We keep getting asked for a proper hose reel cart by people with big gardens and smallholdings. The cheap ones hold too little hose, fall over and leak. I want one that takes 80 m of ordinary 5/8 inch hose (20 mm outside, about 35 kg when full of water) and lives outdoors all year. You push it over lawn and gravel, and your hands shouldn't have to hold up the load on the way. No tyres to pump up. It has to go through a 750 mm garden gate, stand in 1 m of shed depth and stay upright on a 10 degree slope with a full drum. Hands want to be 0.9 to 1.15 m off the ground. Empty, keep it under 21 kg.

Water comes from the tap at up to 6 bar, with standard 3/4-11.5 garden hose threads at both ends, and you should be able to water while hose is still coming off. Nowhere should the waterway have less area than a 10 mm bore. The cart shouldn't trundle after you when you pull hose off it. Winding in against 40 N of drag should take no more than 60 N at the hand. People are rough, so allow 120 N at the hand when the hose snags, 150 N on the handle and a 300 N jerk on the garden hose. Somewhere to hang the spray gun would be nice.

We'd make about 30,000 a year. It'll sell for around $180, so it should leave the factory for $65 or less. For shipping it must pack no more than 750 mm high; the customer can do up a few bolts. How you make it and who supplies what is up to you.

---

**What the cart has to carry**

The hose weighs 35 kg full. I load the drum with 390 N, which leaves a margin over that. The drum itself adds about 59 N. The hard cases are a snagged crank (120 N), a push on the handle (150 N) and a jerk on the hose (300 N).

**Which way the drum faces**

1. The drum's axis runs fore and aft, so hose comes off sideways, across the direction in which the wheels roll. A crosswise drum would pull the cart along. It would also be too wide: from the grip pin's head to the swivel's tip is 770 mm, and the gate is 750.

2. There are four wheels. With only the front pair, the user would hold up about 150 N at the handle all the way (531 N x 162 / 580 mm).

3. The drum has 380 mm between its spokes, just enough for 19 turns a layer. Seven layers on the 95 mm barrel hold 98 m. Five layers would need 27 turns for 80 m, and the 160 mm of extra drum would make the cart 1,026 mm long. The spare 18 m allows for untidy coils, since cost rules out a hose guide.

4. The axis is 453 mm up. Even with all the weight taken at the drum's centre, 141 mm behind the front axle, the cart tips forward only at 17 degrees (141/453). The price is that the user stoops to wind.

**A frame light enough to push**

5. One 32 x 1.3 mm steel tube with six bends forms front hoop, rails and rear posts. A coped cross tube joins the posts and carries the rear bearing. The front hoop sees 21 Nm at its bolt holes, about 39 MPa. With 120 N pressed down on the crank it is 34 Nm, about 63 of the 235 MPa at which the tube yields. Walls of 2 mm in frame, cross tube and handle would add 2.3 kg and break the mass limit.

6. The handle comes off for packing. It slips 140 mm over two spigots and takes one M6 bolt a side. Without it, and with the crank turned down, the cart is 661 mm high, at the drum's rings. The handle stands behind the wheels in the carton.

7. The handle leans back 28 degrees, which puts the hands 222 mm behind the rear axle. The user turns the empty cart by pressing down with about 135 N. An upright handle, 86 mm behind the axle, would take about 345 N.

**Winding and bearings**

8. The crank drives the drum directly at 195 mm radius. On the seventh layer the drag takes 40 x 177.5 / 195 = 36 N. Friction adds about 9 N and the rising crank about 4, so 49 N in all. A 150 mm crank would need about 59 N before its own weight, and over 60 with it.

9. A 6 mm shoulder screw joins crank and shaft. The 23.4 Nm of a snag puts 38 MPa on each of its two shear planes.

10. The drum turns in two identical acetal blocks, which need no grease and do not rust. Steel spacers take the bolts' 7.5 kN past plastic and thin tube, at 187 MPa (7,500 N on 40 mm2).

11. A spring in the front block presses the drum against the rear block with about 75 N. That takes up end float and adds a little drag against overrun.

**Water through a turning drum**

12. A brass stem is both rear journal and swivel. Its journal carries the weight, so the two O-rings only seal. Water runs inside the stem and never touches the steel axle.

13. The standing elbow is moulded acetal. A second brass forging would do, but the cost target decides against it. A lug in the rear block keeps the elbow from turning.

14. The narrowest places are the stem's 11 mm port (95 mm2) and the ring channel round it (94 mm2, both ways together). A 10 mm bore has 79.

15. A 19 x 2.5 mm brass gooseneck leads between two spokes and lays the first turn round the barrel. Its outlet ends 89 mm from its socket, so a 300 N jerk there makes at most 27 Nm, or 56 MPa on 475 mm3. A 1 mm wall would reach 110 MPa, about where annealed brass yields.

**Making 30,000 a year**

- Frame and handle: CNC bent tube, one 80 mm radius, holes punched.
- Cross tube, axle sleeves, spigots, spacers, crank hub, drum axle and barrel: cut from stock tube. Hub and drum axle share one size.
- Rings: tube rolled and butt welded. Spokes: 10 mm rod. Spray-gun hanger: 6 mm rod. Drag spring: coiled from stainless wire.
- End caps: drawn from 2 mm sheet, one tool for both. Crank arm: blanked from 6 mm steel.
- Axles, stub shaft: turned bar, zinc plated. Grip pin: cold headed, then turned.
- Stem: hot forged, then turned and drilled. Gooseneck and outlet: silver-brazed to it.
- Blocks, elbow, grip: injection moulded in black, with even walls and draft. The elbow's hose thread is cut.
- Welded steel is powder coated; seats and threads are masked.
- Bought: flat-free 3.00-4 wheels, leader hose with couplings, O-rings, circlip, shim, screw plug, washers, fasteners, and a screw-in ground anchor with its strap, which are not in the model.

**Putting it together**

1. Weld frame, handle with hanger, crank and drum. Ream the drum axle's seats in line after welding, then powder coat.
2. Slide in the axles, fit wheels, washers and nuts, and clamp the axles with the sleeves' screws.
3. Braze gooseneck and outlet to the stem and fit its plug. Press stub shaft and stem into the drum, and spacers into the blocks.
4. Fit drag washer, spring and blocks, then O-rings, elbow, shim and circlip.
5. Lower the drum onto the frame and bolt the blocks down to 9 Nm.
6. Fit the leader hose, then the grip to the crank and the crank to its shaft. The handle goes on last.

**Check against the brief**

- 80 m of hose: met, 98 m if wound evenly, less a few turns lost beside the gooseneck.
- Gate 750 mm: met, 657 wide with the leader hose stowed. Shed 1 m: met, 866 long.
- Hand height: met at the handle, 1,002 mm to the top of the bar. The crank's grip runs only 258 to 648 mm up. Does the buyer want the range for winding too? That would take a crank of at most 125 mm, set about 1,025 mm up and geared to the drum.
- Packed height 750 mm: met, 661.
- Mass under 21 kg: to be checked. It is 19.1 kg by estimate, and 19.6 with 0.5 kg allowed for the ground anchor and strap, but without the brake.
- Load off the hands, no pumping: met on the straight, missed in turns. Turning a full cart means lifting the handle with about 150 N. Does the buyer accept that, or pay for lockable swivelling rear wheels?
- Lawn and gravel: to be tested.
- Upright at 10 degrees: met, 17 forward and more sideways. There is no brake, so the cart can roll down a slope. It needs a parking brake that locks all four wheels, as the slope alone pulls with 92 N (531 x sin 10).
- Stays put while hose comes off: met for a sideways pull, missed for a slanting one, which can roll the cart. The brake has to stop that. About 100 N at the hose's end also slides or tips the empty cart. Against this the ground anchor comes loose in the carton; its strap goes round the rail on the side away from the pull. It is to be tested with the 300 N jerk in lawn and gravel.
- Winding force 60 N: met by estimate, 49 N.
- Crank 120 N: met in screw and arm (26 MPa in bending, about 23 in twist; the arm yields at 355, the screw far higher). The press fits should hold 48 Nm or more against 23.4; to be tested.
- Handle 150 N: met, 67 MPa at the foot of the posts (150 N x 830 mm on two posts of 925 mm3), against a yield of 235.
- Hose jerk 300 N: met for a pull square to the drum's axis, 56 MPa in the gooseneck against about 110. A slanting jerk can press the hose against a ring and bend its spokes. In 6 mm rod they would bend at about 100 N. In 10 mm rod they take about 460 N (100 x (10/6)^3), for 0.5 kg more with the deeper end caps that they need; their welds and the caps are to be tested.
- Hose threads, and area of a 10 mm bore: met, 94 mm2 at the least.
- 6 bar while turning: to be tested. The O-rings are squeezed 20%.
- Outdoors all year: to be tested. Coating, plating, brass and UV-stabilised plastic serve it.
- Spray gun: met, by the hanger.
- $65: not costed. That has to be done before release, brake included. Stock tube, shared parts, the plastic elbow and the missing hose guide serve it.

Weak spots I accept:

- About 460 N sideways on a ring bends its spokes.
- A jerk of about 500 N on the leader hose kinks the stem slightly at its port.
- The wheels' end play depends on the jig that holds the sleeves.
- Handle legs that are splayed must be sprung on.

Open points, none of them settled in the model that follows:

- Only friction slows the drum. A jerk can make it overrun and whirl the crank, so the drag spring's force has to be settled by trial, within the 60 N for winding.
- The parking brake holds up release. How it locks all four wheels, its mass and its cost are to be worked out. Together with swivelling wheels and a geared crank, if the buyer wants them, it must add less than 1.4 kg (21 - 19.6).
- So do the buyer's answers on turning and on winding height, which may change the frame.

design.py (build123d, millimetres) builds the pieces and their assembly, and ends with product, the parts list, where each made piece names the folder of its shop programs. Its other words: bodies: what moves as one, the first standing still; joins: how the copies of a body hold; joints: a tree, each at 0 in the pose drawn; holds_by: the pair that keeps a setting, or hand, or load; flexible: thin and springy; rolls: how it runs on the floor; order: each copy with the way it comes from, and how far; show: about six seconds of the product at work; along: threaded on before the wire is fixed; tube: a soft hose that may be pinched shut; carries: the load of its use; yearly: how many are made in a year; spec: the ratings, loads, sizes and flows of such a product. Part 1 of 2:

FILE: design.py
"""Four-wheeled hose reel cart: a welded tube frame, a cranked drum and a brass water swivel."""
from math import atan2, cos, degrees, radians, sin, tan

from build123d import *


# Frame and handle
TUBE_D, TUBE_WALL, TUBE_BEND = 32, 1.3, 80
SIDE_Y, HOOP_X, POST_X = 208, -275, 265  # centre lines
REEL_Z, SEAT_DROP = 453, 30  # the drum's axis, and how far the bearing seats lie below it
SEAM_Z, KNEE_Z = 478, 730
HANDLE_LEAN, HANDLE_RISE = 28, 290
HANDLE_WALL = 1.1  # its raw bore slips over both coated spigots with about 0.6 of play
SPIGOT_D, SPIGOT_WALL, SPIGOT_IN, SPIGOT_OUT = 29, 2, 120, 140
PLUG_WELD_D, PLUG_WELDS = 8, (15, 105)  # in one side wall of each post, where a push on the handle only shears them; this far below the seam, and dressed flush
HANDLE_BOLT_UP, BOLT_HOLE, SMALL_WASHER_T = 36, 6.6, 1.6
DRAIN_D = 4  # under both rails, the cross tube and the barrel
COPE_EAR = 6.5  # the cross tube's ends stop this short of the posts' centres
WIRE_D, WIRE_BEND, HANGER_UP = 6, 9, 116
DIP_Y, DIP_R, DIP_DEPTH = 124, 16, 38

# Running gear
WHEEL_R, WHEEL_X, WHEEL_Y, WHEEL_POSE = 127, 179, 286, 24
AXLE_D, AXLE_THREAD, AXLE_END, AXLE_LAND, AXLE_ROOT, AXLE_RELIEF = 20, 12, 20, 2, 9.4, 3
SLEEVE_W, SLEEVE_WALL, SLEEVE_CORNER, SLEEVE_L = 27, 3, 5, 48
AXLE_SCREW_D, AXLE_SCREW_L = 6, 8  # from below, it clamps the axle against the sleeve's roof
WASHER_D, WASHER_T, END_PLAY = 37, 3, 1
BOSS_D, BOSS_IN, BOSS_OUT, HUB_BORE = 28, 44, 6, 20.25
RIM_R, RIM_HALF, HUB_WALL = 63, 31, 3
WELL_R, WELL_HALF, LEDGE_R = 41, 11, 53  # the stepped channel that keys the tyre
RIBS, RIB_T, RIB_HALF = 5, 3, 25
SHOULDER, BAND, BULGE = (118, 36), (105, 42), (87, 42)  # radius and half width on the tyre's side
DIAMONDS, TREAD_ANGLE, GROOVE_R, GROOVE_ARC = 30, 45, 96, 76
GROOVE_DEPTHS, NOTCHES, NOTCH_W, NOTCH_L, NOTCH_DEPTH, TYRE_SEAM = (1.3, 1.6), 45, 4, 8, 1, 0.5

# Drum
DRUM_X, DRUM_L = -245, 414
BARREL_D, BARREL_WALL = 95, 1
BARREL_DRAIN = 20  # from each end, on the crank's side: they drain while it hangs down
CAP_T, CAP_H, CAP_BEND, CAP_PLAY = 2, 18, 4, 0.15
PIPE_D, PIPE_WALL, PIPE_OUT = 28, 3.5, 15  # the drum's axle runs through the barrel
SEAT_D, SEAT_L, PLUG_D, STUB_PLUG_D, PLUG_L = 22, 32, 22.08, 22.06, 30  # swivel stem and stub shaft are pressed into its reamed ends; the stub's plug leaves room for its zinc
RING_R, RING_D, RING_WALL, RING_IN = 196, 24, 1.2, 12
SPOKES, SPOKE_D, SPOKE_POSE = 4, 10, 45

# Bearings; the rear one carries the swivel stem
JOURNAL_D, BORE_D = 21.8, 22
BLOCK_W, BLOCK_L, BLOCK_CORNER, THRUST_D, THRUST_L = 40, 26, 19, 28, 2
FOOT_L, FOOT_T, FOOT_FILLET, SADDLE, FOOT_BOLT = 102, 5, 3, 4.5, 37
BLOCK_WALL, BLOCK_FLOOR, FOOT_SKIN, BLOCK_DRAFT = 2.2, 3, 2.5, 0.5  # cored from behind and under the feet
SPACER_D, SPACER_WALL, SPACER_HOLE, SPACER_FIT, SPACER_NIP = 10, 1.5, 10.7, 0.1, 0.2  # spacers dowel the blocks in the coated holes and keep the bolts, at 9 Nm, from crushing foot and tube
WIDE_WASHER_D = 18  # ISO 7093 M6 under each head and nut: it spreads the clamp on the foot, and bridges the tube's hole
SPRING_D, SPRING_WIRE, SPRING_COILS, SPRING_FREE = 32.5, 2.5, 4, 50  # in the front block: 75 N hold the drum against the rear block and drag on it
DRAG_D, DRAG_T, END_FLOAT = 34, 2, 3  # the spring's washer, and its gap to the block, which is the forward stop

# Crank
CRANK_R, CRANK_POSE, ARM_X, ARM_W, ARM_T, ARM_HOLE = 195, 10, -324, 30, 6, 10.5
CRANK_HUB_L, STUB_SHORT = 25, 2
FITTED_D, FITTED_L, FITTED_HOLE = 6, 30, 6.05  # an ISO 7379 shoulder screw in reamed holes carries the torque
GRIP_L, GRIP_ROOT, GRIP_BELLY, GRIP_NECK, BEAD_D, BEAD_L = 114, 32.5, 35, 25, 29, 8
GRIP_RIBS, GRIP_PITCH, GRIP_RIB_FROM, GRIP_RIB_DEPTH, GRIP_RIB_ARC, GRIP_POSE = 25, 3.4, 20, 0.7, 140, 35
CORE_MOUTH, CORE_MID, CORE_END, CORE_L, FIN_T, FIN_DRAFT = 26.5, 24.5, 20.5, 109, 1.6, 0.5  # hollow, with four fins that run on the pin
GRIP_PIN_D, GRIP_PIN_THREAD, GRIP_PIN_END, GRIP_PLAY = 14, 10, 20, 0.5  # a lock nut draws the pin's shoulder against the arm
HEAD_D, HEAD_H, HEAD_SUNK, SOCKET_AF, SOCKET_DEPTH = 19, 6, 2, 6, 4

# Water path
GHT_D, GHT_PITCH, GHT_L, GHT_RELIEF, GHT_ROOT = 26.9, 2.209, 14, 4, 23.5  # 3/4-11.5 garden hose thread
GASKET_BORE, GASKET_T, GASKET_SET, GASKET_AT = 16, 3, 2.4, 4
WATER_D, BUNG_D, BUNG_PITCH, BUNG_L, BUNG_TAP = 12.5, 14, 1.5, 10, 14  # a taper plug shuts the waterway's front end
BODY_D, BODY_L, NECK_D, NECK_W = 32, 39, 28, 3
NUT_D, NUT_L, NUT_GROOVE_D, NUT_GROOVE_AT, NUT_GROOVE_W, HEEL_D = 38, 21, 33, 13, 4, 34
GOOSE_D, GOOSE_WALL, GOOSE_SEAT, GOOSE_AT, BRAZE_PLAY = 19, 2.5, 6.5, 14, 0.1  # the gooseneck lies behind the barrel
GOOSE_RISE, GOOSE_R, GOOSE_BEND, GOOSE_TAIL = 46, 36, 140, 29  # it leads between two spokes and lays the hose along the barrel
GOOSE_TURN, GOOSE_LEAN, OUTLET_D, OUTLET_L, OUTLET_LAP = -60, 50, 28, 20, 18
SMALL_BORE, GLAND_L, LEAD_IN = 20, 32, 2  # the elbow's bore steps down, so that the small O-ring passes the port untouched
ORING_CORD, SEAL_DEPTH, SEAL_W, SEAL_AT = 2.5, 2, 3.3, 4.5  # greased and squeezed 20 %
WAIST_D, WAIST_L, PORT_D = 16, 16, 11  # the port opens one wall only, so that the waist bears a tug on the leader hose
TIP_D, TIP_L, LIP_T, LIP_PLAY, SHIM_D, SHIM_T = 15, 3, 3, 0.4, 21, 1  # the elbow's lip runs between a shoulder and a shim
CLIP_T, CLIP_GROOVE_D, CLIP_GROOVE_W = 1, 14.3, 1.1  # DIN 471 circlip 15
ELBOW_D, ELBOW_GAP, ELBOW_POSE = 28, 3, 9
BRANCH_L, BRANCH_BORE = 32, 18  # the leader hose screws onto it; its thread is cut, not moulded
LUG_R, LUG_W, LUG_T, LUG_L, LUG_PLAY = 24, 12, 4, 10, 0.5  # a lug in the rear block's pocket keeps the elbow from turning
HOSE_D, HOSE_BORE, TAIL_BORE, FERRULE_D, FERRULE_BORE, FERRULE_L = 23, 16, 12, 25.5, 22.5, 26
COUPLING_D, COUPLING_L, COUPLING_AT, COUPLING_POSE = 34, 15, (-32, -377), -40
HOSE_WAY = [(283, -105, 438), (252, -142, 432), (231, -190, 414), (229, -240, 396), (250, -290, 366), (288, -332, 302), (317, -405, 222),
            (346, -481, 158), (358, -518, 96), (335, -526, 44), (262, -520, 17), (161, -497, 13), (72, -457, 14)]

DRAFT, EDGE = 0.7, 1
RAIL_Z = WHEEL_R + (AXLE_D + TUBE_D) / 2 + SLEEVE_WALL
SLEEVE_DROP = (SLEEVE_W - AXLE_D) / 2 - SLEEVE_WALL
SEAT_Z = REEL_Z - SEAT_DROP
CROSS_Z = SEAT_Z - TUBE_D / 2
CROSS_L = 2 * (SIDE_Y - COPE_EAR)
SLEEVE_END = WHEEL_Y - BOSS_IN - WASHER_T
AXLE_HALF = WHEEL_Y + BOSS_OUT + END_PLAY
CAP_D = BARREL_D + 2 * (CAP_PLAY + CAP_T)
CAP_HOLE = PIPE_D + 2 * CAP_PLAY
BARREL_IN = CAP_T + CAP_BEND
BARREL_L = DRUM_L - 2 * BARREL_IN
SPOKE_L = RING_R - (RING_D + CAP_D) / 2
SPACER_L, SPRING_L = FOOT_T + TUBE_D - SPACER_NIP, BLOCK_L - BLOCK_FLOOR + END_FLOAT
PIPE_X, STEM_X = HOOP_X + BLOCK_L / 2 + END_FLOAT + DRAG_T, DRUM_X + DRUM_L + PIPE_OUT
PIPE_L, STUB_L, STUB_HOLE = STEM_X - PIPE_X, PIPE_X - ARM_X - STUB_SHORT, ARM_X + CRANK_HUB_L / 2 - PIPE_X
GRIP_PIN_L = GRIP_L - HEAD_SUNK + 2 * GRIP_PLAY
HEEL_AT, ELBOW_X = POST_X - BLOCK_L / 2 - THRUST_L - STEM_X, POST_X + BLOCK_L / 2 + ELBOW_GAP  # the stem's heel runs on the rear block
ELBOW_L, PORT_AT = GLAND_L + LIP_T, ELBOW_X - STEM_X + GLAND_L / 2
SEALS = [(bore - 2 * SEAL_DEPTH, PORT_AT + side * (GLAND_L / 2 - SEAL_AT)) for bore, side in ((BORE_D, -1), (SMALL_BORE, 1))]  # diameter and middle
LAND_D, LAND_END = SMALL_BORE - BORE_D + JOURNAL_D, PORT_AT + GLAND_L / 2 - LIP_PLAY
CLIP_AT = ELBOW_X - STEM_X + ELBOW_L + SHIM_T
STEM_L = CLIP_AT + CLIP_GROOVE_W + TIP_L
STEM_GROOVES = {  # diameter, start and width
    "circlip groove": (CLIP_GROOVE_D, CLIP_AT, CLIP_GROOVE_W),
    **{f"groove for O-ring {d}": (d, z - SEAL_W / 2, SEAL_W) for d, z in reversed(SEALS)},
    "water channel": (WAIST_D, PORT_AT - WAIST_L / 2, WAIST_L), "collar groove": (NUT_GROOVE_D, BODY_L + NUT_GROOVE_AT, NUT_GROOVE_W)}
STEM_FRONT = [(PLUG_D - EDGE, -PLUG_L), (PLUG_D, 2 * EDGE - PLUG_L), (PLUG_D, 0), (BODY_D, 0), (BODY_D, BODY_L), (NUT_D - 2 * EDGE, BODY_L), (NUT_D, BODY_L + EDGE)]
STEM_REAR = [(TIP_D - EDGE, STEM_L), (TIP_D, STEM_L - EDGE), (TIP_D, LAND_END), (LAND_D, LAND_END), (LAND_D, PORT_AT), (JOURNAL_D, PORT_AT), (JOURNAL_D, HEEL_AT),
             (HEEL_D, HEEL_AT), (HEEL_D, BODY_L + NUT_L), (NUT_D - 2 * EDGE, BODY_L + NUT_L), (NUT_D, BODY_L + NUT_L - EDGE)]  # diameter and place, from each end
WATER_L = PLUG_L + PORT_AT + 2 * EDGE
UP = (Align.CENTER, Align.CENTER, Align.MIN)
DOWN = (Align.CENTER, Align.CENTER, Align.MAX)


def both_sides(corners):
    return corners + [(x, -y, z) for x, y, z in reversed(corners)]


FRAME_WAY = both_sides([(POST_X, -SIDE_Y, SEAM_Z), (POST_X, -SIDE_Y, RAIL_Z), (HOOP_X, -SIDE_Y, RAIL_Z), (HOOP_X, -SIDE_Y, CROSS_Z)])
HANDLE_WAY = both_sides([(0, -SIDE_Y, 0), (0, -SIDE_Y, KNEE_Z - SEAM_Z),
                         (HANDLE_RISE * sin(radians(HANDLE_LEAN)), -SIDE_Y, KNEE_Z - SEAM_Z + HANDLE_RISE * cos(radians(HANDLE_LEAN)))])
CHANNEL = [(WELL_R, 0), (WELL_R + 0.4, WELL_HALF), (LEDGE_R, WELL_HALF + 0.5), (LEDGE_R + 0.5, RIM_HALF - HUB_WALL - 0.5), (RIM_R, RIM_HALF - HUB_WALL)]
GRIP_CORE = [(CORE_MOUTH / 2, 0), (CORE_MID / 2, 0.65 * CORE_L), (CORE_END / 2, CORE_L)]
GLAND = [(BORE_D / 2 + 0.4 * LEAD_IN, 0), (BORE_D / 2, LEAD_IN), (BORE_D / 2, (GLAND_L + WAIST_L) / 2 - LEAD_IN), (SMALL_BORE / 2, (GLAND_L + WAIST_L) / 2),
         (SMALL_BORE / 2, GLAND_L), ((TIP_D + LIP_PLAY) / 2, GLAND_L), ((TIP_D + LIP_PLAY) / 2, ELBOW_L), (0, ELBOW_L)]
BRANCH_WAY = [(PORT_D / 2, 0), (WATER_D / 2, ELBOW_D / 2), (BRANCH_BORE / 2 - 0.3, ELBOW_D / 2 + EDGE), (BRANCH_BORE / 2, BRANCH_L), (0, BRANCH_L)]
BRANCH = Location((0, 0, GLAND_L / 2), (90, 0, 0))  # square to the stem
SOCKET = Pos(0, 0, GOOSE_AT) * Rot(0, 0, GOOSE_TURN)  # on the stem, with Y along the gooseneck's foot
with BuildLine() as GOOSE_WAY:
    goose_bend = JernArc(Line((0, GOOSE_SEAT), (0, GOOSE_RISE)) @ 1, (0, 1), GOOSE_R, GOOSE_BEND)
    goose_tail = PolarLine(goose_bend @ 1, GOOSE_TAIL, 90 + GOOSE_BEND)


def section(points, radius=0):
    """A closed outline of (r, z) to revolve about Z; radius rounds its corners off the axis."""
    with BuildSketch(Plane.XZ) as outline:
        with BuildLine():
            Polyline(points, close=True)
        make_face()
        if radius:
            fillet([corner for corner in outline.vertices() if corner.X > 0], radius)
    return outline.sketch


def mirrored(points):
    return points + [(r, -z) for r, z in reversed(points) if z]


def bent(way, d, bore=0):
    with BuildPart() as stock:
        with BuildSketch(Plane(way @ 0, z_dir=way % 0)):
            Circle(d / 2)
            if bore:
                Circle(bore / 2, mode=Mode.SUBTRACT)
        sweep(path=way)
    return stock.part


def ring(d, bore, length):
    with BuildPart() as part:
        Cylinder(d / 2, length, align=UP)
        Hole(bore / 2)
    return part.part


def drill_point(d, depth):
    """What a 118 degree drill cuts on its way down to full diameter at z = 0."""
    with BuildPart() as hole:
        add(section([(0, -0.3 * d), (d / 2, 0), (d / 2, depth), (0, depth)]))
        revolve(axis=Axis.Z)
    return hole.part


def cross_drilled(d, wall, length, hole, *places):
    with BuildPart() as tube:
        add(ring(d, d - 2 * wall, length))
        with Locations(*[Location((0, 0, z), (0, 90, 0)) for z in places]):
            Hole(hole / 2)
    return tube.part


def make_base_frame():
    with BuildPart() as frame:
        with BuildLine() as way:
            FilletPolyline(FRAME_WAY, radius=TUBE_BEND)
        add(bent(way.wire(), TUBE_D, TUBE_D - 2 * TUBE_WALL))
        with Locations(*[(HOOP_X, y, CROSS_Z) for y in (-FOOT_BOLT, FOOT_BOLT)]):
            Hole(SPACER_HOLE / 2, TUBE_D)
        with Locations(*[(0, y, RAIL_Z) for y in (-SIDE_Y, SIDE_Y)]):
            Cylinder(DRAIN_D / 2, TUBE_D, align=DOWN, mode=Mode.SUBTRACT)
        with Locations(*[Location((POST_X, y + TUBE_D / 2, SEAM_Z - down), (-90, 0, 0)) for y in (-SIDE_Y, SIDE_Y) for down in PLUG_WELDS]):
            Hole(PLUG_WELD_D / 2, PLUG_WELD_D)
    return frame.part


def make_cross_tube():
    with BuildPart() as tube:
        with BuildSketch(Plane.XZ):
            Circle(TUBE_D / 2)
            Circle(TUBE_D / 2 - TUBE_WALL, mode=Mode.SUBTRACT)
        extrude(amount=CROSS_L / 2, both=True)
        with GridLocations(0, 2 * SIDE_Y, 1, 2):
            Hole(TUBE_D / 2)
        with GridLocations(0, 2 * FOOT_BOLT, 1, 2):
            Hole(SPACER_HOLE / 2)
        Cylinder(DRAIN_D / 2, TUBE_D, align=DOWN, mode=Mode.SUBTRACT)
    return tube.part


def make_spacer():
    return ring(SPACER_D, SPACER_D - 2 * SPACER_WALL, SPACER_L)


def make_spigot():
    with BuildPart() as spigot:
        add(cross_drilled(SPIGOT_D, SPIGOT_WALL, SPIGOT_IN + SPIGOT_OUT, BOLT_HOLE, SPIGOT_IN + HANDLE_BOLT_UP))
        chamfer(spigot.edges().filter_by(GeomType.CIRCLE).group_by(SortBy.RADIUS)[-1], EDGE)
    return spigot.part


def make_axle_sleeve():
    with BuildPart() as sleeve:
        with BuildSketch():
            RectangleRounded(SLEEVE_W, SLEEVE_W, SLEEVE_CORNER)
            offset(amount=-SLEEVE_WALL, mode=Mode.SUBTRACT)
        extrude(amount=SLEEVE_L)
        with Locations(Location((SLEEVE_W / 2, 0, SLEEVE_L / 2), (0, 90, 0))):
            Hole(AXLE_SCREW_D / 2, 2 * SLEEVE_WALL)
    return sleeve.part


def make_handle():
    with BuildPart() as handle:
        with BuildLine() as way:
            FilletPolyline(HANDLE_WAY, radius=TUBE_BEND)
        add(bent(way.wire(), TUBE_D, TUBE_D - 2 * HANDLE_WALL))
        with Locations(Location((0, 0, HANDLE_BOLT_UP), (90, 0, 0))):
            Hole(BOLT_HOLE / 2)
    return handle.part


def make_hanger():
    half, knee, near, far = SIDE_Y - TUBE_D / 2, DIP_R - DIP_DEPTH, DIP_Y - DIP_R, DIP_Y + DIP_R
    with BuildLine(Plane.YZ) as way:
        FilletPolyline((-near, knee), (-near, 0), (near, 0), (near, knee), radius=WIRE_BEND)
        for side in (-1, 1):
            CenterArc((side * DIP_Y, knee), DIP_R, 180, 180)
            FilletPolyline((side * far, knee), (side * far, 0), (side * half, 0), radius=WIRE_BEND)
    return bent(way.wire(), WIRE_D)


def make_axle():
    r, tip, land = AXLE_THREAD / 2, AXLE_HALF + AXLE_END, AXLE_HALF + AXLE_LAND
    with BuildPart() as axle:
        add(section(mirrored([(0, tip), (r - EDGE, tip), (r, tip - EDGE), (r, land + AXLE_RELIEF), (AXLE_ROOT / 2, land + AXLE_RELIEF), (AXLE_ROOT / 2, land),
                              (r, land), (r, AXLE_HALF), (AXLE_D / 2 - EDGE / 2, AXLE_HALF), (AXLE_D / 2, AXLE_HALF - EDGE / 2)])))
        revolve(axis=Axis.Z)
    return axle.part


def make_drum_axle():
    with BuildPart() as axle:
        add(ring(PIPE_D, PIPE_D - 2 * PIPE_WALL, PIPE_L))
        with Locations(Location((0, 0, SEAT_L), (180, 0, 0)), (0, 0, PIPE_L - SEAT_L)):
            add(drill_point(SEAT_D, SEAT_L), mode=Mode.SUBTRACT)
    return axle.part


def make_barrel():
    with BuildPart() as barrel:
        add(ring(BARREL_D, BARREL_D - 2 * BARREL_WALL, BARREL_L))
        with Locations(*[Location((BARREL_D / 2, 0, z), (0, 90, 0)) for z in (BARREL_DRAIN, BARREL_L - BARREL_DRAIN)]):
            Hole(DRAIN_D / 2, DRAIN_D)
    return barrel.part


def make_end_cap():
    with BuildPart() as cap:
        Cylinder(CAP_D / 2, CAP_H, align=UP)
        fillet(cap.edges().sort_by(Axis.Z)[0], CAP_BEND + CAP_T)
        offset(amount=-CAP_T, openings=cap.faces().sort_by(Axis.Z)[-1])
        Hole(CAP_HOLE / 2)
    return cap.part


def make_flange_ring():
    with BuildPart() as hoop:
        Torus(RING_R, RING_D / 2)
        Torus(RING_R, RING_D / 2 - RING_WALL, mode=Mode.SUBTRACT)
    return hoop.part


def make_spoke():
    with BuildPart() as spoke:
        Cylinder(SPOKE_D / 2, SPOKE_L, align=UP)
    return spoke.part


def make_stub_shaft():
    r, plug = JOURNAL_D / 2, STUB_PLUG_D / 2
    with BuildPart() as stub:
        add(section([(0, -STUB_L), (r - EDGE, -STUB_L), (r, EDGE - STUB_L), (r, 0), (plug, 0), (plug, PLUG_L - 2 * EDGE), (plug - EDGE / 2, PLUG_L), (0, PLUG_L)]))
        revolve(axis=Axis.Z)
        with Locations(Location((0, 0, STUB_HOLE), (0, 90, 0))):
            Hole(FITTED_HOLE / 2)
    return stub.part

def make_bearing_block():
    """The axis is X; the saddle underneath sits on a frame tube. The ring pocket takes the spring, the one below it the elbow's lug."""
    back, half, rise = Plane.YZ.offset(BLOCK_L / 2), BLOCK_W / 2, BLOCK_L / 2 * tan(radians(BLOCK_DRAFT))
    foot, sole = FOOT_T - SEAT_DROP + rise, -SEAT_DROP - SADDLE
    with BuildPart() as block:
        with BuildSketch(back):
            with BuildLine():
                side = [(half, half), (half, foot), (FOOT_L / 2, foot), (FOOT_L / 2, sole)]
                FilletPolyline(*[(-y, z) for y, z in reversed(side)], *side, radius=[EDGE, FOOT_FILLET, BLOCK_CORNER, BLOCK_CORNER, FOOT_FILLET, EDGE])
                Line((-FOOT_L / 2, sole), (FOOT_L / 2, sole))
            make_face()
        extrude(amount=BLOCK_L, dir=(-1, 0, 0), taper=BLOCK_DRAFT)
        with BuildSketch(Plane.YZ.offset(-BLOCK_L / 2)):
            Circle(THRUST_D / 2)
        extrude(amount=-THRUST_L)
        with BuildSketch(back) as pockets:
            Rectangle(BLOCK_W - 2 * BLOCK_WALL, SEAT_DROP - BLOCK_WALL, align=(Align.CENTER, Align.MAX))
            Circle(half, mode=Mode.SUBTRACT)
            with GridLocations(LUG_W + 2 * LUG_PLAY + BLOCK_WALL, 0, 2, 1):
                Rectangle(BLOCK_WALL, 2 * BLOCK_W, mode=Mode.SUBTRACT)
            fillet(pockets.vertices(), EDGE)
            add(Circle(half - BLOCK_WALL, mode=Mode.PRIVATE) - Circle(BORE_D / 2 + BLOCK_WALL, mode=Mode.PRIVATE))
        extrude(amount=BLOCK_FLOOR - BLOCK_L, taper=BLOCK_DRAFT, mode=Mode.SUBTRACT)
        with BuildSketch(Plane.XY.offset(FOOT_T - FOOT_SKIN - SEAT_DROP)):
            with GridLocations(0, FOOT_L / 2 + half - BLOCK_WALL, 1, 2):
                RectangleRounded(BLOCK_L - 2 * BLOCK_WALL, FOOT_L / 2 - half - BLOCK_WALL, EDGE)
            with GridLocations(0, 2 * FOOT_BOLT, 1, 2):
                Circle(SPACER_D / 2 + BLOCK_WALL, mode=Mode.SUBTRACT)
        extrude(amount=-FOOT_T - SADDLE, taper=-BLOCK_DRAFT, mode=Mode.SUBTRACT)
        with BuildSketch(Plane.XY.offset(0.2 - SEAT_DROP)):
            RectangleRounded(BLOCK_L - 2 * BLOCK_WALL, BLOCK_W - 2 * BLOCK_WALL, EDGE)
        extrude(amount=-FOOT_T, taper=-BLOCK_DRAFT, mode=Mode.SUBTRACT)
        with GridLocations(0, 2 * FOOT_BOLT, 1, 2):
            Hole((SPACER_D - SPACER_FIT) / 2)
        with Locations(Rot(0, 90, 0)):
            Hole(BORE_D / 2)
        with Locations(Location((0, 0, -SEAT_DROP - TUBE_D / 2), (90, 0, 0))):
            Hole(TUBE_D / 2)
    return block.part


def make_drag_spring():
    return ring(SPRING_D, SPRING_D - 2 * SPRING_WIRE, SPRING_L)


def make_crank_arm():
    with BuildPart() as arm:
        with BuildSketch():
            SlotCenterPoint((CRANK_R / 2, 0), (0, 0), ARM_W)
            with Locations((CRANK_R, 0)):
                Circle(ARM_HOLE / 2, mode=Mode.SUBTRACT)
        extrude(amount=ARM_T)
    return arm.part


def make_crank_hub():
    return cross_drilled(PIPE_D, (PIPE_D - BORE_D) / 2, CRANK_HUB_L, FITTED_HOLE, CRANK_HUB_L / 2)


def make_grip():
    neck, lean = GRIP_L - BEAD_L, tan(radians(FIN_DRAFT))
    belly = Edge.make_three_point_arc((GRIP_ROOT / 2, 0), (GRIP_BELLY / 2, 0.4 * neck), (GRIP_NECK / 2, neck))
    with BuildPart() as core:
        add(section([(0, 0), *GRIP_CORE, (0, CORE_L)]))
        revolve(axis=Axis.Z)
        for plane in (Plane.XZ, Plane.YZ):
            with BuildSketch(plane):
                Trapezoid(FIN_T + 2 * lean * CORE_L, CORE_L, 90 - FIN_DRAFT, rotation=180, align=(Align.CENTER, Align.MAX))
            extrude(amount=CORE_MOUTH, both=True, mode=Mode.SUBTRACT)
    with BuildPart() as grip:
        with BuildSketch(Plane.XZ):
            with BuildLine():
                add(belly)
                ThreePointArc((GRIP_NECK / 2, neck), (BEAD_D / 2, neck + BEAD_L / 2), (GRIP_NECK / 2, GRIP_L))
                Polyline((GRIP_NECK / 2, GRIP_L), (0, GRIP_L), (0, 0), (GRIP_ROOT / 2, 0))
            make_face()
        revolve(axis=Axis.Z)
        fillet(grip.edges().sort_by(Axis.Z)[0], EDGE)
        for side in (0, 180):
            with BuildSketch(Plane.XZ.rotated((0, 0, side - GRIP_RIB_ARC / 2))):
                with Locations(*[belly @ ((GRIP_RIB_FROM + i * GRIP_PITCH) / belly.length) for i in range(GRIP_RIBS)]):
                    RegularPolygon(GRIP_RIB_DEPTH, 3, rotation=180)
            revolve(axis=Axis.Z, revolution_arc=GRIP_RIB_ARC, mode=Mode.SUBTRACT)
        add(core.part, mode=Mode.SUBTRACT)
        with Locations((0, 0, GRIP_L)):
            CounterBoreHole(GRIP_PIN_D / 2 + 0.2, HEAD_D / 2 + 0.5, HEAD_SUNK)
    return grip.part


def make_grip_pin():
    r, top = GRIP_PIN_THREAD / 2, GRIP_PIN_L + HEAD_H
    with BuildPart() as pin:
        add(section([(0, -GRIP_PIN_END), (r - EDGE, -GRIP_PIN_END), (r, EDGE - GRIP_PIN_END), (r, 0), (GRIP_PIN_D / 2, 0), (GRIP_PIN_D / 2, GRIP_PIN_L),
                     (HEAD_D / 2, GRIP_PIN_L), (HEAD_D / 2, top - EDGE), (HEAD_D / 2 - EDGE, top), (0, top)]))
        revolve(axis=Axis.Z)
        with BuildSketch(Plane.XY.offset(top)):
            RegularPolygon(SOCKET_AF / 2, 6, major_radius=False)
        extrude(amount=-SOCKET_DEPTH, mode=Mode.SUBTRACT)
    return pin.part


def hose_thread(z):
    """A male 3/4-11.5 garden hose thread from a shoulder at z, with its relief."""
    return [(GHT_ROOT / 2, z), (GHT_ROOT / 2, z + GHT_RELIEF), (GHT_D / 2, z + GHT_RELIEF), (GHT_D / 2, z + GHT_L - 1.5 * EDGE), (GHT_D / 2 - 1.5 * EDGE, z + GHT_L), (0, z + GHT_L)]


def make_gooseneck():
    return bent(GOOSE_WAY.wire(), GOOSE_D, GOOSE_D - 2 * GOOSE_WALL)


def make_outlet():
    with BuildPart() as outlet:
        add(section([(0, 0), (OUTLET_D / 2, 0), (OUTLET_D / 2, OUTLET_L - GHT_L), *hose_thread(OUTLET_L - GHT_L)]))
        revolve(axis=Axis.Z)
        Hole((GOOSE_D + BRAZE_PLAY) / 2)
    return outlet.part


def make_swivel_stem():
    with BuildPart() as stem:
        add(section([(0, -PLUG_L), *[(d / 2, z) for d, z in STEM_FRONT + STEM_REAR[::-1]], (0, STEM_L)]))
        revolve(axis=Axis.Z)
        for d, z, width in (*STEM_GROOVES.values(), (NECK_D, BODY_L - NECK_W, NECK_W)):
            add(Pos(0, 0, z) * ring(NUT_D + EDGE, d, width), mode=Mode.SUBTRACT)
        add(Location((0, 0, WATER_L - PLUG_L), (180, 0, 0)) * drill_point(WATER_D, WATER_L), mode=Mode.SUBTRACT)
        with Locations((0, 0, -PLUG_L)):
            Hole(BUNG_D / 2, BUNG_TAP)
        for d, y in ((WATER_D, 0), (GOOSE_D + BRAZE_PLAY, GOOSE_SEAT)):
            add(SOCKET * Location((0, y, 0), (-90, 0, 0)) * drill_point(d, BODY_D), mode=Mode.SUBTRACT)
        add(Location((0, 0, PORT_AT), (90, 0, 0)) * drill_point(PORT_D, WAIST_D), mode=Mode.SUBTRACT)
    return stem.part


def make_elbow():
    with BuildPart() as lug:
        for start, length in ((0, LUG_T), (LUG_R - LUG_T / 2, LUG_T + LUG_L)):
            with BuildSketch(Plane.XY.offset(LUG_T + EDGE).rotated((0, 0, -ELBOW_POSE))):
                with Locations((start, 0)):
                    RectangleRounded(LUG_R + LUG_T / 2 - start, LUG_W, EDGE, align=(Align.MIN, Align.CENTER))
            extrude(amount=-length - EDGE, taper=DRAFT)
        split(bisect_by=Plane(Location((LUG_R, 0, LUG_T), (0, 2 * DRAFT, 0))), keep=Keep.BOTTOM)
    with BuildPart() as branch:
        add(section([(0, 0), (GHT_ROOT / 2, 0), *hose_thread(BRANCH_L - GHT_L)[1:]]))
        revolve(axis=Axis.Z)
    with BuildPart() as waterway:
        add(section([(0, 0), *BRANCH_WAY]))
        revolve(axis=Axis.Z)
    with BuildPart() as elbow:
        Cylinder(ELBOW_D / 2, ELBOW_L, align=UP)
        fillet(elbow.edges().sort_by(Axis.Z)[-1], EDGE)
        add([BRANCH * branch.part, lug.part])
        add(section([(0, 0), *GLAND]))
        revolve(axis=Axis.Z, mode=Mode.SUBTRACT)
        add(BRANCH * waterway.part, mode=Mode.SUBTRACT)
    return elbow.part


# Bought parts
def make_wheel_hub():
    lean = tan(radians(DRAFT))
    dish = [(BOSS_D / 2, HUB_WALL / 2), (WELL_R - HUB_WALL, HUB_WALL / 2), (WELL_R - HUB_WALL + 0.4, WELL_HALF + HUB_WALL),
            (LEDGE_R - HUB_WALL, WELL_HALF + HUB_WALL + 0.5), (LEDGE_R - HUB_WALL + 0.5, RIM_HALF), (RIM_R, RIM_HALF)]
    with BuildPart() as hub:
        with BuildSketch():
            with PolarLocations(RIM_R / 2 + HUB_WALL, RIBS):
                Rectangle(RIM_R - HUB_WALL, RIB_T)
        extrude(amount=BOSS_IN, both=True, taper=DRAFT)
        add(section([(0, BOSS_OUT - EDGE), (WASHER_D / 2, BOSS_OUT - EDGE), (LEDGE_R - EDGE, RIB_HALF), (LEDGE_R - EDGE, -RIB_HALF), (0, EDGE - BOSS_IN)]))
        revolve(axis=Axis.Z, mode=Mode.INTERSECT)
        add(section([(0, BOSS_OUT), (BOSS_D / 2 - lean * BOSS_OUT, BOSS_OUT), *mirrored(dish), (BOSS_D / 2 - lean * BOSS_IN, -BOSS_IN), (0, -BOSS_IN)], EDGE))
        revolve(axis=Axis.Z)
        add(section(mirrored(CHANNEL)))
        revolve(axis=Axis.Z, mode=Mode.SUBTRACT)
        Hole(HUB_BORE / 2)
    return hub.part


def make_tyre():
    (shoulder_r, shoulder_z), (band_r, band_z), grooves = SHOULDER, BAND, []
    for hand, depth in zip((-1, 1), GROOVE_DEPTHS):
        with BuildPart() as groove:  # a right-angled vee that follows the crown
            add(Rot(0, 0, -GROOVE_ARC / 2) * section([(GROOVE_R - depth, 0), (GROOVE_R + depth, -2 * depth), (GROOVE_R + depth, 2 * depth)]))
            revolve(axis=Axis.Z, revolution_arc=GROOVE_ARC)
        grooves.append(Location((WHEEL_R - GROOVE_R, 0, 0), (hand * TREAD_ANGLE, 0, 0)) * groove.part)
    slope = degrees(atan2(band_z - shoulder_z, shoulder_r - band_r))
    with BuildPart() as tyre:
        with BuildSketch(Plane.XZ):
            with BuildLine():
                ThreePointArc((shoulder_r, -shoulder_z), (WHEEL_R, 0), SHOULDER)
                for side in (-1, 1):
                    wall = [(r, side * z) for r, z in (SHOULDER, BAND, (band_r - EDGE, band_z - EDGE), BULGE, CHANNEL[-1])]
                    Polyline(wall[:3])
                    ThreePointArc(wall[2:])
                    Polyline([(r, side * z) for r, z in CHANNEL])
            make_face()
        revolve(axis=Axis.Z)
        with PolarLocations(0, DIAMONDS):
            add(grooves, mode=Mode.SUBTRACT)
        with PolarLocations(band_r, NOTCHES):
            with Locations(*[Location((0, 0, side * band_z), (0, side * slope, 0)) for side in (-1, 1)]):
                Box(2 * NOTCH_L, NOTCH_W, 2 * NOTCH_DEPTH, mode=Mode.SUBTRACT)
        Torus(WHEEL_R, TYRE_SEAM, mode=Mode.SUBTRACT)
    return tyre.part


def make_screw(length, d=6, head=10.5, high=3.3):
    with BuildPart() as screw:
        with BuildSketch(Plane.XZ):
            with BuildLine():
                Polyline((0.2 * head, high), (0, high), (0, -length), (d / 2, -length), (d / 2, 0), (head / 2, 0), (head / 2, 0.15 * high))
                RadiusArc((head / 2, 0.15 * high), (0.2 * head, high), -0.55 * head)
            make_face()
        revolve(axis=Axis.Z)
        with BuildSketch(Plane.XY.offset(high)):
            RegularPolygon(d / 3, 6, major_radius=False)
        extrude(amount=-d / 3, mode=Mode.SUBTRACT)
    return screw.part


def make_nut(d, flats, hexagon, high):
    with BuildPart() as nut:
        with BuildSketch():
            RegularPolygon(flats / 2, 6, major_radius=False)
        extrude(amount=hexagon)
        Cylinder(0.47 * flats, high, align=UP)
        fillet(nut.edges().sort_by(Axis.Z)[-1], 0.07 * flats)
        Hole(d / 2)
    return nut.part


def make_fitted_screw(head=10, high=4.5, d=5, thread=9.5):
    with BuildPart() as screw:
        add(section([(0, high), (head / 2 - 0.4, high), (head / 2, high - 0.4), (head / 2, 0), (FITTED_D / 2, 0), (FITTED_D / 2, -FITTED_L),
                     (d / 2, -FITTED_L), (d / 2, -FITTED_L - thread), (0, -FITTED_L - thread)]))
        revolve(axis=Axis.Z)
        with BuildSketch(Plane.XY.offset(high)):
            RegularPolygon(FITTED_D / 4, 6, major_radius=False)
        extrude(amount=-high / 2, mode=Mode.SUBTRACT)
    return screw.part


def make_screw_plug():
    with BuildPart() as plug:
        Cylinder(BUNG_D / 2, BUNG_L, align=UP)
        with BuildSketch():
            RegularPolygon(BUNG_D / 4, 6, major_radius=False)
        extrude(amount=BUNG_L / 2, mode=Mode.SUBTRACT)
    return plug.part


def make_circlip(lug=3.6, band=2.2, gap=3.3):
    r = CLIP_GROOVE_D / 2
    with BuildPart() as clip:
        with BuildSketch():
            with Locations((0, 0.2 * band)):
                Circle(r + 0.8 * band)
            with Locations((0, -r)):
                Rectangle(gap + 2 * lug, 2 * lug)
            Circle(r + lug, mode=Mode.INTERSECT)
            Circle(r, mode=Mode.SUBTRACT)
            with Locations((0, -r)):
                Rectangle(gap, 2 * r, mode=Mode.SUBTRACT)
        extrude(amount=CLIP_T)
    return clip.part


def make_o_ring(bore):
    with BuildPart() as seal:
        Torus((bore + ORING_CORD) / 2, ORING_CORD / 2)
    return seal.part


def make_hose(start, end):
    """From one coupling's tail to the other's; each end runs straight along its place's Z."""
    a, b = Plane(start), Plane(end)
    with BuildLine() as way:
        first = Line(a.origin, a.origin + a.z_dir * FERRULE_L)
        last = Line(b.origin + b.z_dir * FERRULE_L, b.origin)
        Spline(first @ 1, *HOSE_WAY, last @ 0, tangents=(a.z_dir, -b.z_dir), tangent_scalars=(1, 1))
    return bent(way.wire(), HOSE_D, HOSE_BORE)


def make_ferrule():
    with BuildPart() as ferrule:
        add(ring(FERRULE_D, FERRULE_BORE, FERRULE_L))
        with Locations(*[(0, 0, FERRULE_L * i / 3) for i in (1, 2)]):
            Torus(FERRULE_D / 2 + 0.4, EDGE, mode=Mode.SUBTRACT)
    return ferrule.part


def make_hose_tail():
    with BuildPart() as tail:
        add(Pos(0, 0, -GASKET_AT) * ring(HOSE_BORE, TAIL_BORE, FERRULE_L + GASKET_AT))
        add(Pos(0, 0, -GASKET_AT) * ring(GHT_ROOT, TAIL_BORE, 1.5))
    return tail.part


def make_coupling_nut():
    """Female 3/4-11.5 garden hose thread."""
    with BuildPart() as nut:
        with BuildSketch():
            RegularPolygon(COUPLING_D / 2, 8)
        extrude(amount=-COUPLING_L)
        chamfer(nut.edges().filter_by(Plane.XY), EDGE)
        with Locations(Location((0, 0, -COUPLING_L), (180, 0, 0))):
            CounterBoreHole(HOSE_BORE / 2 + 0.2, GHT_D / 2, COUPLING_L - 2.5)
    return nut.part


def on_reel(x, turn=CRANK_POSE):
    """Z along the drum's axis, X toward the grip."""
    return Location((x, 0, REEL_Z), (turn, 90, 0))


def on_axle(x, side, y, turn=0):
    """Z outward along an axle."""
    return Location((x, side * y, WHEEL_R), (-90 * side, 0, turn))


CORNERS = [(x, side) for x in (-WHEEL_X, WHEEL_X) for side in (-1, 1)]
RING_X = (DRUM_X + RING_IN, DRUM_X + DRUM_L - RING_IN)
BOLTS = [(x, y) for x in (HOOP_X, POST_X) for y in (-FOOT_BOLT, FOOT_BOLT)]
FLIP, ACROSS = Rot(180, 0, 0), Rot(0, 90, 0)
GRIP = on_reel(ARM_X - ARM_T) * Pos(CRANK_R, 0, 0) * FLIP
CRANK_BOLT = on_reel(PIPE_X + STUB_HOLE) * Pos(-PIPE_D / 2 - SMALL_WASHER_T, 0, 0) * ACROSS
GOOSE = on_reel(STEM_X) * SOCKET * Rot(0, -GOOSE_LEAN, 0)
OUTLET = GOOSE * Plane(goose_tail @ 1, z_dir=goose_tail % 1).location * Pos(0, 0, -OUTLET_LAP)
ELBOW = on_reel(ELBOW_X, ELBOW_POSE)
INLET = ELBOW * BRANCH * Pos(0, 0, BRANCH_L + GASKET_AT + GASKET_SET)
COUPLING = Location((*COUPLING_AT, COUPLING_D / 2), (0, 0, COUPLING_POSE)) * ACROSS

if __name__ == "__main__":
    spigot, sleeve, axle, hub, tyre = make_spigot(), make_axle_sleeve(), make_axle(), make_wheel_hub(), make_tyre()
    cap, hoop, spoke, block, spacer = make_end_cap(), make_flange_ring(), make_spoke(), make_bearing_block(), make_spacer()
    screw, long_screw, short_screw = make_screw(40), make_screw(50), make_screw(AXLE_SCREW_L)
    ferrule, tail, coupling_nut = make_ferrule(), make_hose_tail(), make_coupling_nut()
    nut, wheel_nut = make_nut(6, 10, 5.2, 7), make_nut(AXLE_THREAD, 18, 10.8, 14.4)

    washer, inner_washer, outer_washer = ring(12, 6.4, SMALL_WASHER_T), ring(WASHER_D, AXLE_D + 1, WASHER_T), ring(WASHER_D, AXLE_THREAD + 1, WASHER_T)
    wide_washer, gasket = ring(WIDE_WASHER_D, 6.4, SMALL_WASHER_T), ring(GHT_D, GASKET_BORE, GASKET_T)
    assembly = Compound(children=[
        Location() * make_base_frame(),  # Base frame-1
        Pos(POST_X, 0, CROSS_Z) * make_cross_tube(),  # Cross tube-1
        *[Location((POST_X, y, SEAM_Z - SPIGOT_IN), (0, 0, 90)) * spigot for y in (-SIDE_Y, SIDE_Y)],  # Spigot
        *[Pos(0, 0, -SLEEVE_DROP) * on_axle(x, side, SLEEVE_END - SLEEVE_L, 90 * side) * sleeve for x, side in CORNERS],  # Axle sleeve
        Pos(POST_X, 0, SEAM_Z) * make_handle(),  # Handle-1
        Location((POST_X, 0, KNEE_Z), (0, HANDLE_LEAN, 0)) * Pos(0, 0, HANGER_UP) * make_hanger(),  # Hanger-1
        *[Location((POST_X, side * (SIDE_Y + TUBE_D / 2), SEAM_Z + HANDLE_BOLT_UP), (-90 * side, 0, 0)) * screw for side in (-1, 1)],  # Cross bolt
        *[Location((POST_X, side * (SIDE_Y - TUBE_D / 2), SEAM_Z + HANDLE_BOLT_UP), (90 * side, 0, 0)) * nut for side in (-1, 1)],  # Lock nut
        *[on_axle(x, 1, 0) * axle for x in (-WHEEL_X, WHEEL_X)],  # Axle
        *[Pos(x, side * (SLEEVE_END - SLEEVE_L / 2), WHEEL_R - AXLE_D / 2 - AXLE_SCREW_L) * FLIP * short_screw for x, side in CORNERS],  # Axle screw
        *[on_axle(x, side, SLEEVE_END) * inner_washer for x, side in CORNERS],  # Inner washer
        *[on_axle(x, side, WHEEL_Y, WHEEL_POSE) * hub for x, side in CORNERS],  # Wheel hub
        *[on_axle(x, side, WHEEL_Y, WHEEL_POSE) * tyre for x, side in CORNERS],  # Tyre
        *[on_axle(x, side, AXLE_HALF) * outer_washer for x, side in CORNERS],  # Wheel washer
        *[on_axle(x, side, AXLE_HALF + WASHER_T) * wheel_nut for x, side in CORNERS],  # Wheel nut
        on_reel(PIPE_X) * make_drum_axle(),  # Drum axle-1
        on_reel(DRUM_X + BARREL_IN) * make_barrel(),  # Barrel-1
        on_reel(DRUM_X) * cap,  # End cap-1
        on_reel(DRUM_X + DRUM_L) * FLIP * cap,  # End cap-2
        *[on_reel(x) * hoop for x in RING_X],  # Flange ring
        *[on_reel(x, SPOKE_POSE + 360 * i / SPOKES) * Pos(CAP_D / 2, 0, 0) * ACROSS * spoke for x in RING_X for i in range(SPOKES)],  # Spoke
        on_reel(PIPE_X) * make_stub_shaft(),  # Stub shaft-1
        on_reel(PIPE_X - DRAG_T) * ring(DRAG_D, BORE_D + 0.2, DRAG_T),  # Drag washer-1
        on_reel(PIPE_X - DRAG_T - SPRING_L) * make_drag_spring(),  # Drag spring-1
        *[Pos(x, 0, REEL_Z) * block for x in (HOOP_X, POST_X)],  # Bearing block
        *[Pos(x, y, SEAT_Z + FOOT_T - SPACER_L) * spacer for x, y in BOLTS],  # Spacer
        *[Location((x, y, SEAT_Z + FOOT_T), (0, -BLOCK_DRAFT, 0)) * wide_washer for x, y in BOLTS],  # Wide washer
        *[Pos(x, y, SEAT_Z + FOOT_T + SMALL_WASHER_T) * long_screw for x, y in BOLTS],  # Bearing bolt
        *[Pos(x, y, SEAT_Z - TUBE_D) * FLIP * wide_washer for x, y in BOLTS],  # Wide washer
        *[Pos(x, y, SEAT_Z - TUBE_D - SMALL_WASHER_T) * FLIP * nut for x, y in BOLTS],  # Lock nut
        on_reel(ARM_X - ARM_T) * make_crank_arm(),  # Crank arm-1
        on_reel(ARM_X) * make_crank_hub(),  # Crank hub-1
        CRANK_BOLT * FLIP * make_fitted_screw(),  # Crank bolt-1
        CRANK_BOLT * washer,  # Washer-1
        CRANK_BOLT * Pos(0, 0, FITTED_L) * make_nut(5, 8, 4.7, 6.2),  # Crank nut-1
        GRIP * Location((0, 0, GRIP_PLAY), (0, 0, GRIP_POSE)) * make_grip(),  # Grip-1
        GRIP * make_grip_pin(),  # Grip pin-1
        GRIP * Pos(0, 0, -ARM_T) * FLIP * make_nut(GRIP_PIN_THREAD, 16, 8.4, 11.4),  # Grip nut-1
        on_reel(STEM_X) * make_swivel_stem(),  # Swivel stem-1
        on_reel(STEM_X - PLUG_L) * make_screw_plug(),  # Screw plug-1
        GOOSE * make_gooseneck(),  # Gooseneck-1
        OUTLET * make_outlet(),  # Outlet-1
        on_reel(STEM_X + SEALS[0][1]) * make_o_ring(SEALS[0][0]),  # O-ring-1
        on_reel(STEM_X + SEALS[1][1]) * make_o_ring(SEALS[1][0]),  # Small O-ring-1
        ELBOW * make_elbow(),  # Elbow-1
        on_reel(ELBOW_X + ELBOW_L) * ring(SHIM_D, TIP_D, SHIM_T),  # Small shim-1
        on_reel(STEM_X + CLIP_AT + CLIP_GROOVE_W - CLIP_T) * make_circlip(),  # Circlip-1
        Location() * make_hose(INLET, COUPLING),  # Leader hose-1
        INLET * ferrule,  # Black ferrule-1
        COUPLING * ferrule,  # Brass ferrule-1
        *[end * tail for end in (INLET, COUPLING)],  # Hose tail
        INLET * coupling_nut,  # Inlet nut-1
        COUPLING * coupling_nut,  # Coupling nut-1
        *[end * Pos(0, 0, -GASKET_AT - GASKET_T) * gasket for end in (INLET, COUPLING)],  # Hose washer
    ])


def copies(name, count):
    return [f"{name}-{i + 1}" for i in range(count)]


def put(*names, way=None, travel=80):
    return {"put": list(names), "from": list(way), "travel": travel} if way else {"put": list(names)}


FRONT, REAR, NEAR, FAR, BELOW, TOP = (-1, 0, 0), (1, 0, 0), (0, -1, 0), (0, 1, 0), (0, 0, -1), (0, 0, 1)
CRANK_WAY, WHEELS = Plane(on_reel(0)).x_dir, (1, 2, 3, 4)
PAINT, BLACK, STEEL = "#3c3c3e paint", "#111111 plastic", "mild steel S235"
BLACK_ZINC = "blackened steel"  # zinc plate with a black passivation
LEADER = "leader hose 5/8 in, 10 bar, with two crimped 3/4 GHT female couplings"
WHEEL = "flat-free wheel 3.00-4, 254 x 84, polyurethane tyre on an offset PP hub, plain bore 20, 80 kg"
HOSE_THREAD = [{"male": False, "d": GHT_D, "pitch": GHT_PITCH, "from": [0, 0, -COUPLING_L], "to": [0, 0, -GASKET_AT - GASKET_T]}]
MADE = {
    **{name: (STEEL, PAINT) for name in ("Base frame", "Cross tube", "Spigot", "Axle sleeve", "Handle", "Drum axle", "Barrel", "Flange ring", "Crank hub")},
    **{name: ("structural steel S355", PAINT) for name in ("Hanger", "Spoke", "Crank arm")},
    "End cap": ("steel DC01", PAINT), "Spacer": (STEEL, "zinc steel"), "Drag spring": ("stainless steel 304", "stainless steel"),
    "Axle": (STEEL, BLACK_ZINC), "Stub shaft": ("free-cutting steel 11SMnPb30", "zinc steel"), "Grip pin": ("cold-heading steel C10C", BLACK_ZINC),
    "Grip": ("PP", BLACK), "Bearing block": ("acetal (POM)", BLACK), "Elbow": ("acetal (POM)", BLACK),  # a black, UV-stabilised grade
    "Swivel stem": ("brass CW617N", "brass"), "Gooseneck": ("brass C260", "brass"), "Outlet": ("brass C360", "brass"),
}
product = {
    "name": "Hose reel cart",
    "yearly": 30000,
    "pieces": {
        **{name: {"folder": name.lower().replace(" ", "_"), "material": material, "finish": finish} for name, (material, finish) in MADE.items()},
        "Cross bolt": {"bought": "ISO7380 M6x40", "finish": BLACK_ZINC},
        "Bearing bolt": {"bought": "ISO7380 M6x50", "finish": BLACK_ZINC},
        "Axle screw": {"bought": "ISO7380 M6x8", "finish": BLACK_ZINC},
        "Crank bolt": {"bought": "shoulder screw 6 x 30, M5, ISO 7379, black zinc flake", "material": "alloy steel 12.9", "finish": BLACK_ZINC, "grams": 10.4,
                       "threads": [{"male": True, "d": 5, "pitch": 0.8, "from": [0, 0, -FITTED_L], "to": [0, 0, -FITTED_L - 9.5]}]},
        "Crank nut": {"bought": "ISO7040 M5", "finish": BLACK_ZINC},
        "Lock nut": {"bought": "ISO7040 M6", "finish": BLACK_ZINC},
        "Washer": {"bought": "ISO7089 M6", "finish": BLACK_ZINC},
        "Wide washer": {"bought": "large or penny washer ISO7093 M6, 18 x 1.6, zinc steel", "material": "mild steel", "finish": BLACK_ZINC, "grams": 2.8},
        "Grip nut": {"bought": "ISO7040 M10", "finish": BLACK_ZINC},
        "Wheel nut": {"bought": "ISO7040 M12", "finish": "zinc steel"},
        "Inner washer": {"bought": "ISO7089 M20", "finish": "zinc steel"},
        "Wheel washer": {"bought": "large or penny washer ISO7093 M12, 37 x 3, zinc steel", "material": "mild steel", "finish": "zinc steel", "grams": 22},
        "Wheel hub": {"bought": WHEEL, "material": "PP", "finish": BLACK, "grams": 150},
        "Tyre": {"bought": WHEEL, "material": "foam", "finish": "black rubber", "grams": 800},
        "Drag washer": {"bought": "plastic washer 22 x 34 x 2, black nylon", "material": "PA6", "finish": BLACK, "grams": 1.2},
        "Screw plug": {"bought": "taper screw plug DIN906 M14x1.5, brass, with thread sealant", "material": "brass", "finish": "brass", "grams": 10,
                       "threads": [{"male": True, "d": BUNG_D, "pitch": BUNG_PITCH, "from": [0, 0, 0], "to": [0, 0, BUNG_L]}]},
        "Small shim": {"bought": "shim ring 15 x 21 x 1, stainless, DIN 988", "material": "stainless steel", "finish": "stainless steel", "grams": 1.3},
        "Circlip": {"bought": "shaft circlip DIN 471 15 x 1, groove 14.3 x 1.1", "material": "stainless spring steel", "finish": "stainless steel", "grams": 0.7, "flexible": True},
        "O-ring": {"bought": "ORING 18x2.5", "material": "rubber EPDM", "finish": "black rubber"},
        "Small O-ring": {"bought": "ORING 16x2.5", "material": "rubber EPDM", "finish": "black rubber"},
        "Hose washer": {"bought": "garden hose washer 3/4 in, EPDM", "material": "rubber EPDM", "finish": "black rubber", "grams": 1},
        "Leader hose": {"bought": LEADER, "material": "rubber EPDM", "finish": BLACK, "grams": 330, "tube": HOSE_D},
        "Black ferrule": {"bought": LEADER, "material": "brass", "finish": "#111111 paint", "grams": 20},
        "Brass ferrule": {"bought": LEADER, "material": "brass", "finish": "brass", "grams": 20},
        "Hose tail": {"bought": LEADER, "material": "brass", "finish": "brass", "grams": 25},
        "Inlet nut": {"bought": LEADER, "material": "PA6-GF30", "finish": BLACK, "grams": 8, "threads": HOSE_THREAD},
        "Coupling nut": {"bought": LEADER, "material": "brass", "finish": "brass", "grams": 50, "threads": HOSE_THREAD},
    },
    "bodies": {
        "frame": ["Base frame-1"],
        "reel": ["Drum axle-1", "Barrel-1", *copies("End cap", 2), *copies("Flange ring", 2), *copies("Spoke", 2 * SPOKES), "Stub shaft-1",
                 "Crank arm-1", "Crank hub-1", "Crank bolt-1", "Washer-1", "Crank nut-1", "Grip pin-1", "Grip nut-1",
                 "Swivel stem-1", "Screw plug-1", "Gooseneck-1", "Outlet-1", "O-ring-1", "Small O-ring-1", "Small shim-1", "Circlip-1"],
        "grip": ["Grip-1"],
        "coupling": ["Coupling nut-1", "Hose washer-2"],
        **{f"wheel {i}": [f"Wheel hub-{i}", f"Tyre-{i}"] for i in WHEELS},
    },
    "joins": [
        *[[name, "Base frame-1", "weld"] for name in ("Cross tube-1", *copies("Axle sleeve", 4))],  # MIG fillets
        *[[name, "Base frame-1", "weld"] for name in copies("Spigot", 2)],  # plug welds
        *[[name, f"Bearing block-{i // 2 + 1}", "press"] for i, name in enumerate(copies("Spacer", 4))],
        ["Hanger-1", "Handle-1", "weld"], ["Crank hub-1", "Crank arm-1", "weld"],
        *[[name, other, "weld"] for name in copies("End cap", 2) for other in ("Drum axle-1", "Barrel-1")],  # sealed all round by MIG; the barrel's drains vent it
        *[[name, f"{other}-{i // SPOKES + 1}", "weld"] for i, name in enumerate(copies("Spoke", 2 * SPOKES)) for other in ("End cap", "Flange ring")],
        *[[name, "Drum axle-1", "press"] for name in ("Stub shaft-1", "Swivel stem-1")],
        *[["Gooseneck-1", name, "solder"] for name in ("Swivel stem-1", "Outlet-1")],  # silver braze, by torch
        *[["Leader hose-1", name, "crimp"] for name in ("Black ferrule-1", "Brass ferrule-1", *copies("Hose tail", 2))],
        ["Hose washer-1", "Inlet nut-1", "press"], ["Hose washer-2", "Coupling nut-1", "press"],  # sprung in behind the thread
        ["Circlip-1", "Swivel stem-1", "snap"],
    ],
    "joints": [
        {"name": "wind", "type": "hinge", "on": "frame", "moves": "reel", "at": [HOOP_X, 0, REEL_Z], "axis": [1, 0, 0], "holds_by": "hand"},  # no lock: only friction slows the drum
        {"name": "grip", "type": "hinge", "on": "reel", "moves": "grip", "at": list(GRIP.position), "axis": [1, 0, 0]},
        {"name": "coupling", "type": "hinge", "on": "frame", "moves": "coupling", "at": list(COUPLING.position), "axis": list(Plane(COUPLING).z_dir)},
        *[{"name": f"wheel {i}", "type": "hinge", "on": "frame", "moves": f"wheel {i}", "at": [x, side * WHEEL_Y, WHEEL_R], "axis": [0, 1, 0]} for i, (x, side) in zip(WHEELS, CORNERS)],
    ],
    "rolls": {"along": [1, 0, 0], "wheels": [[f"wheel {i}", f"Tyre-{i}"] for i in WHEELS]},
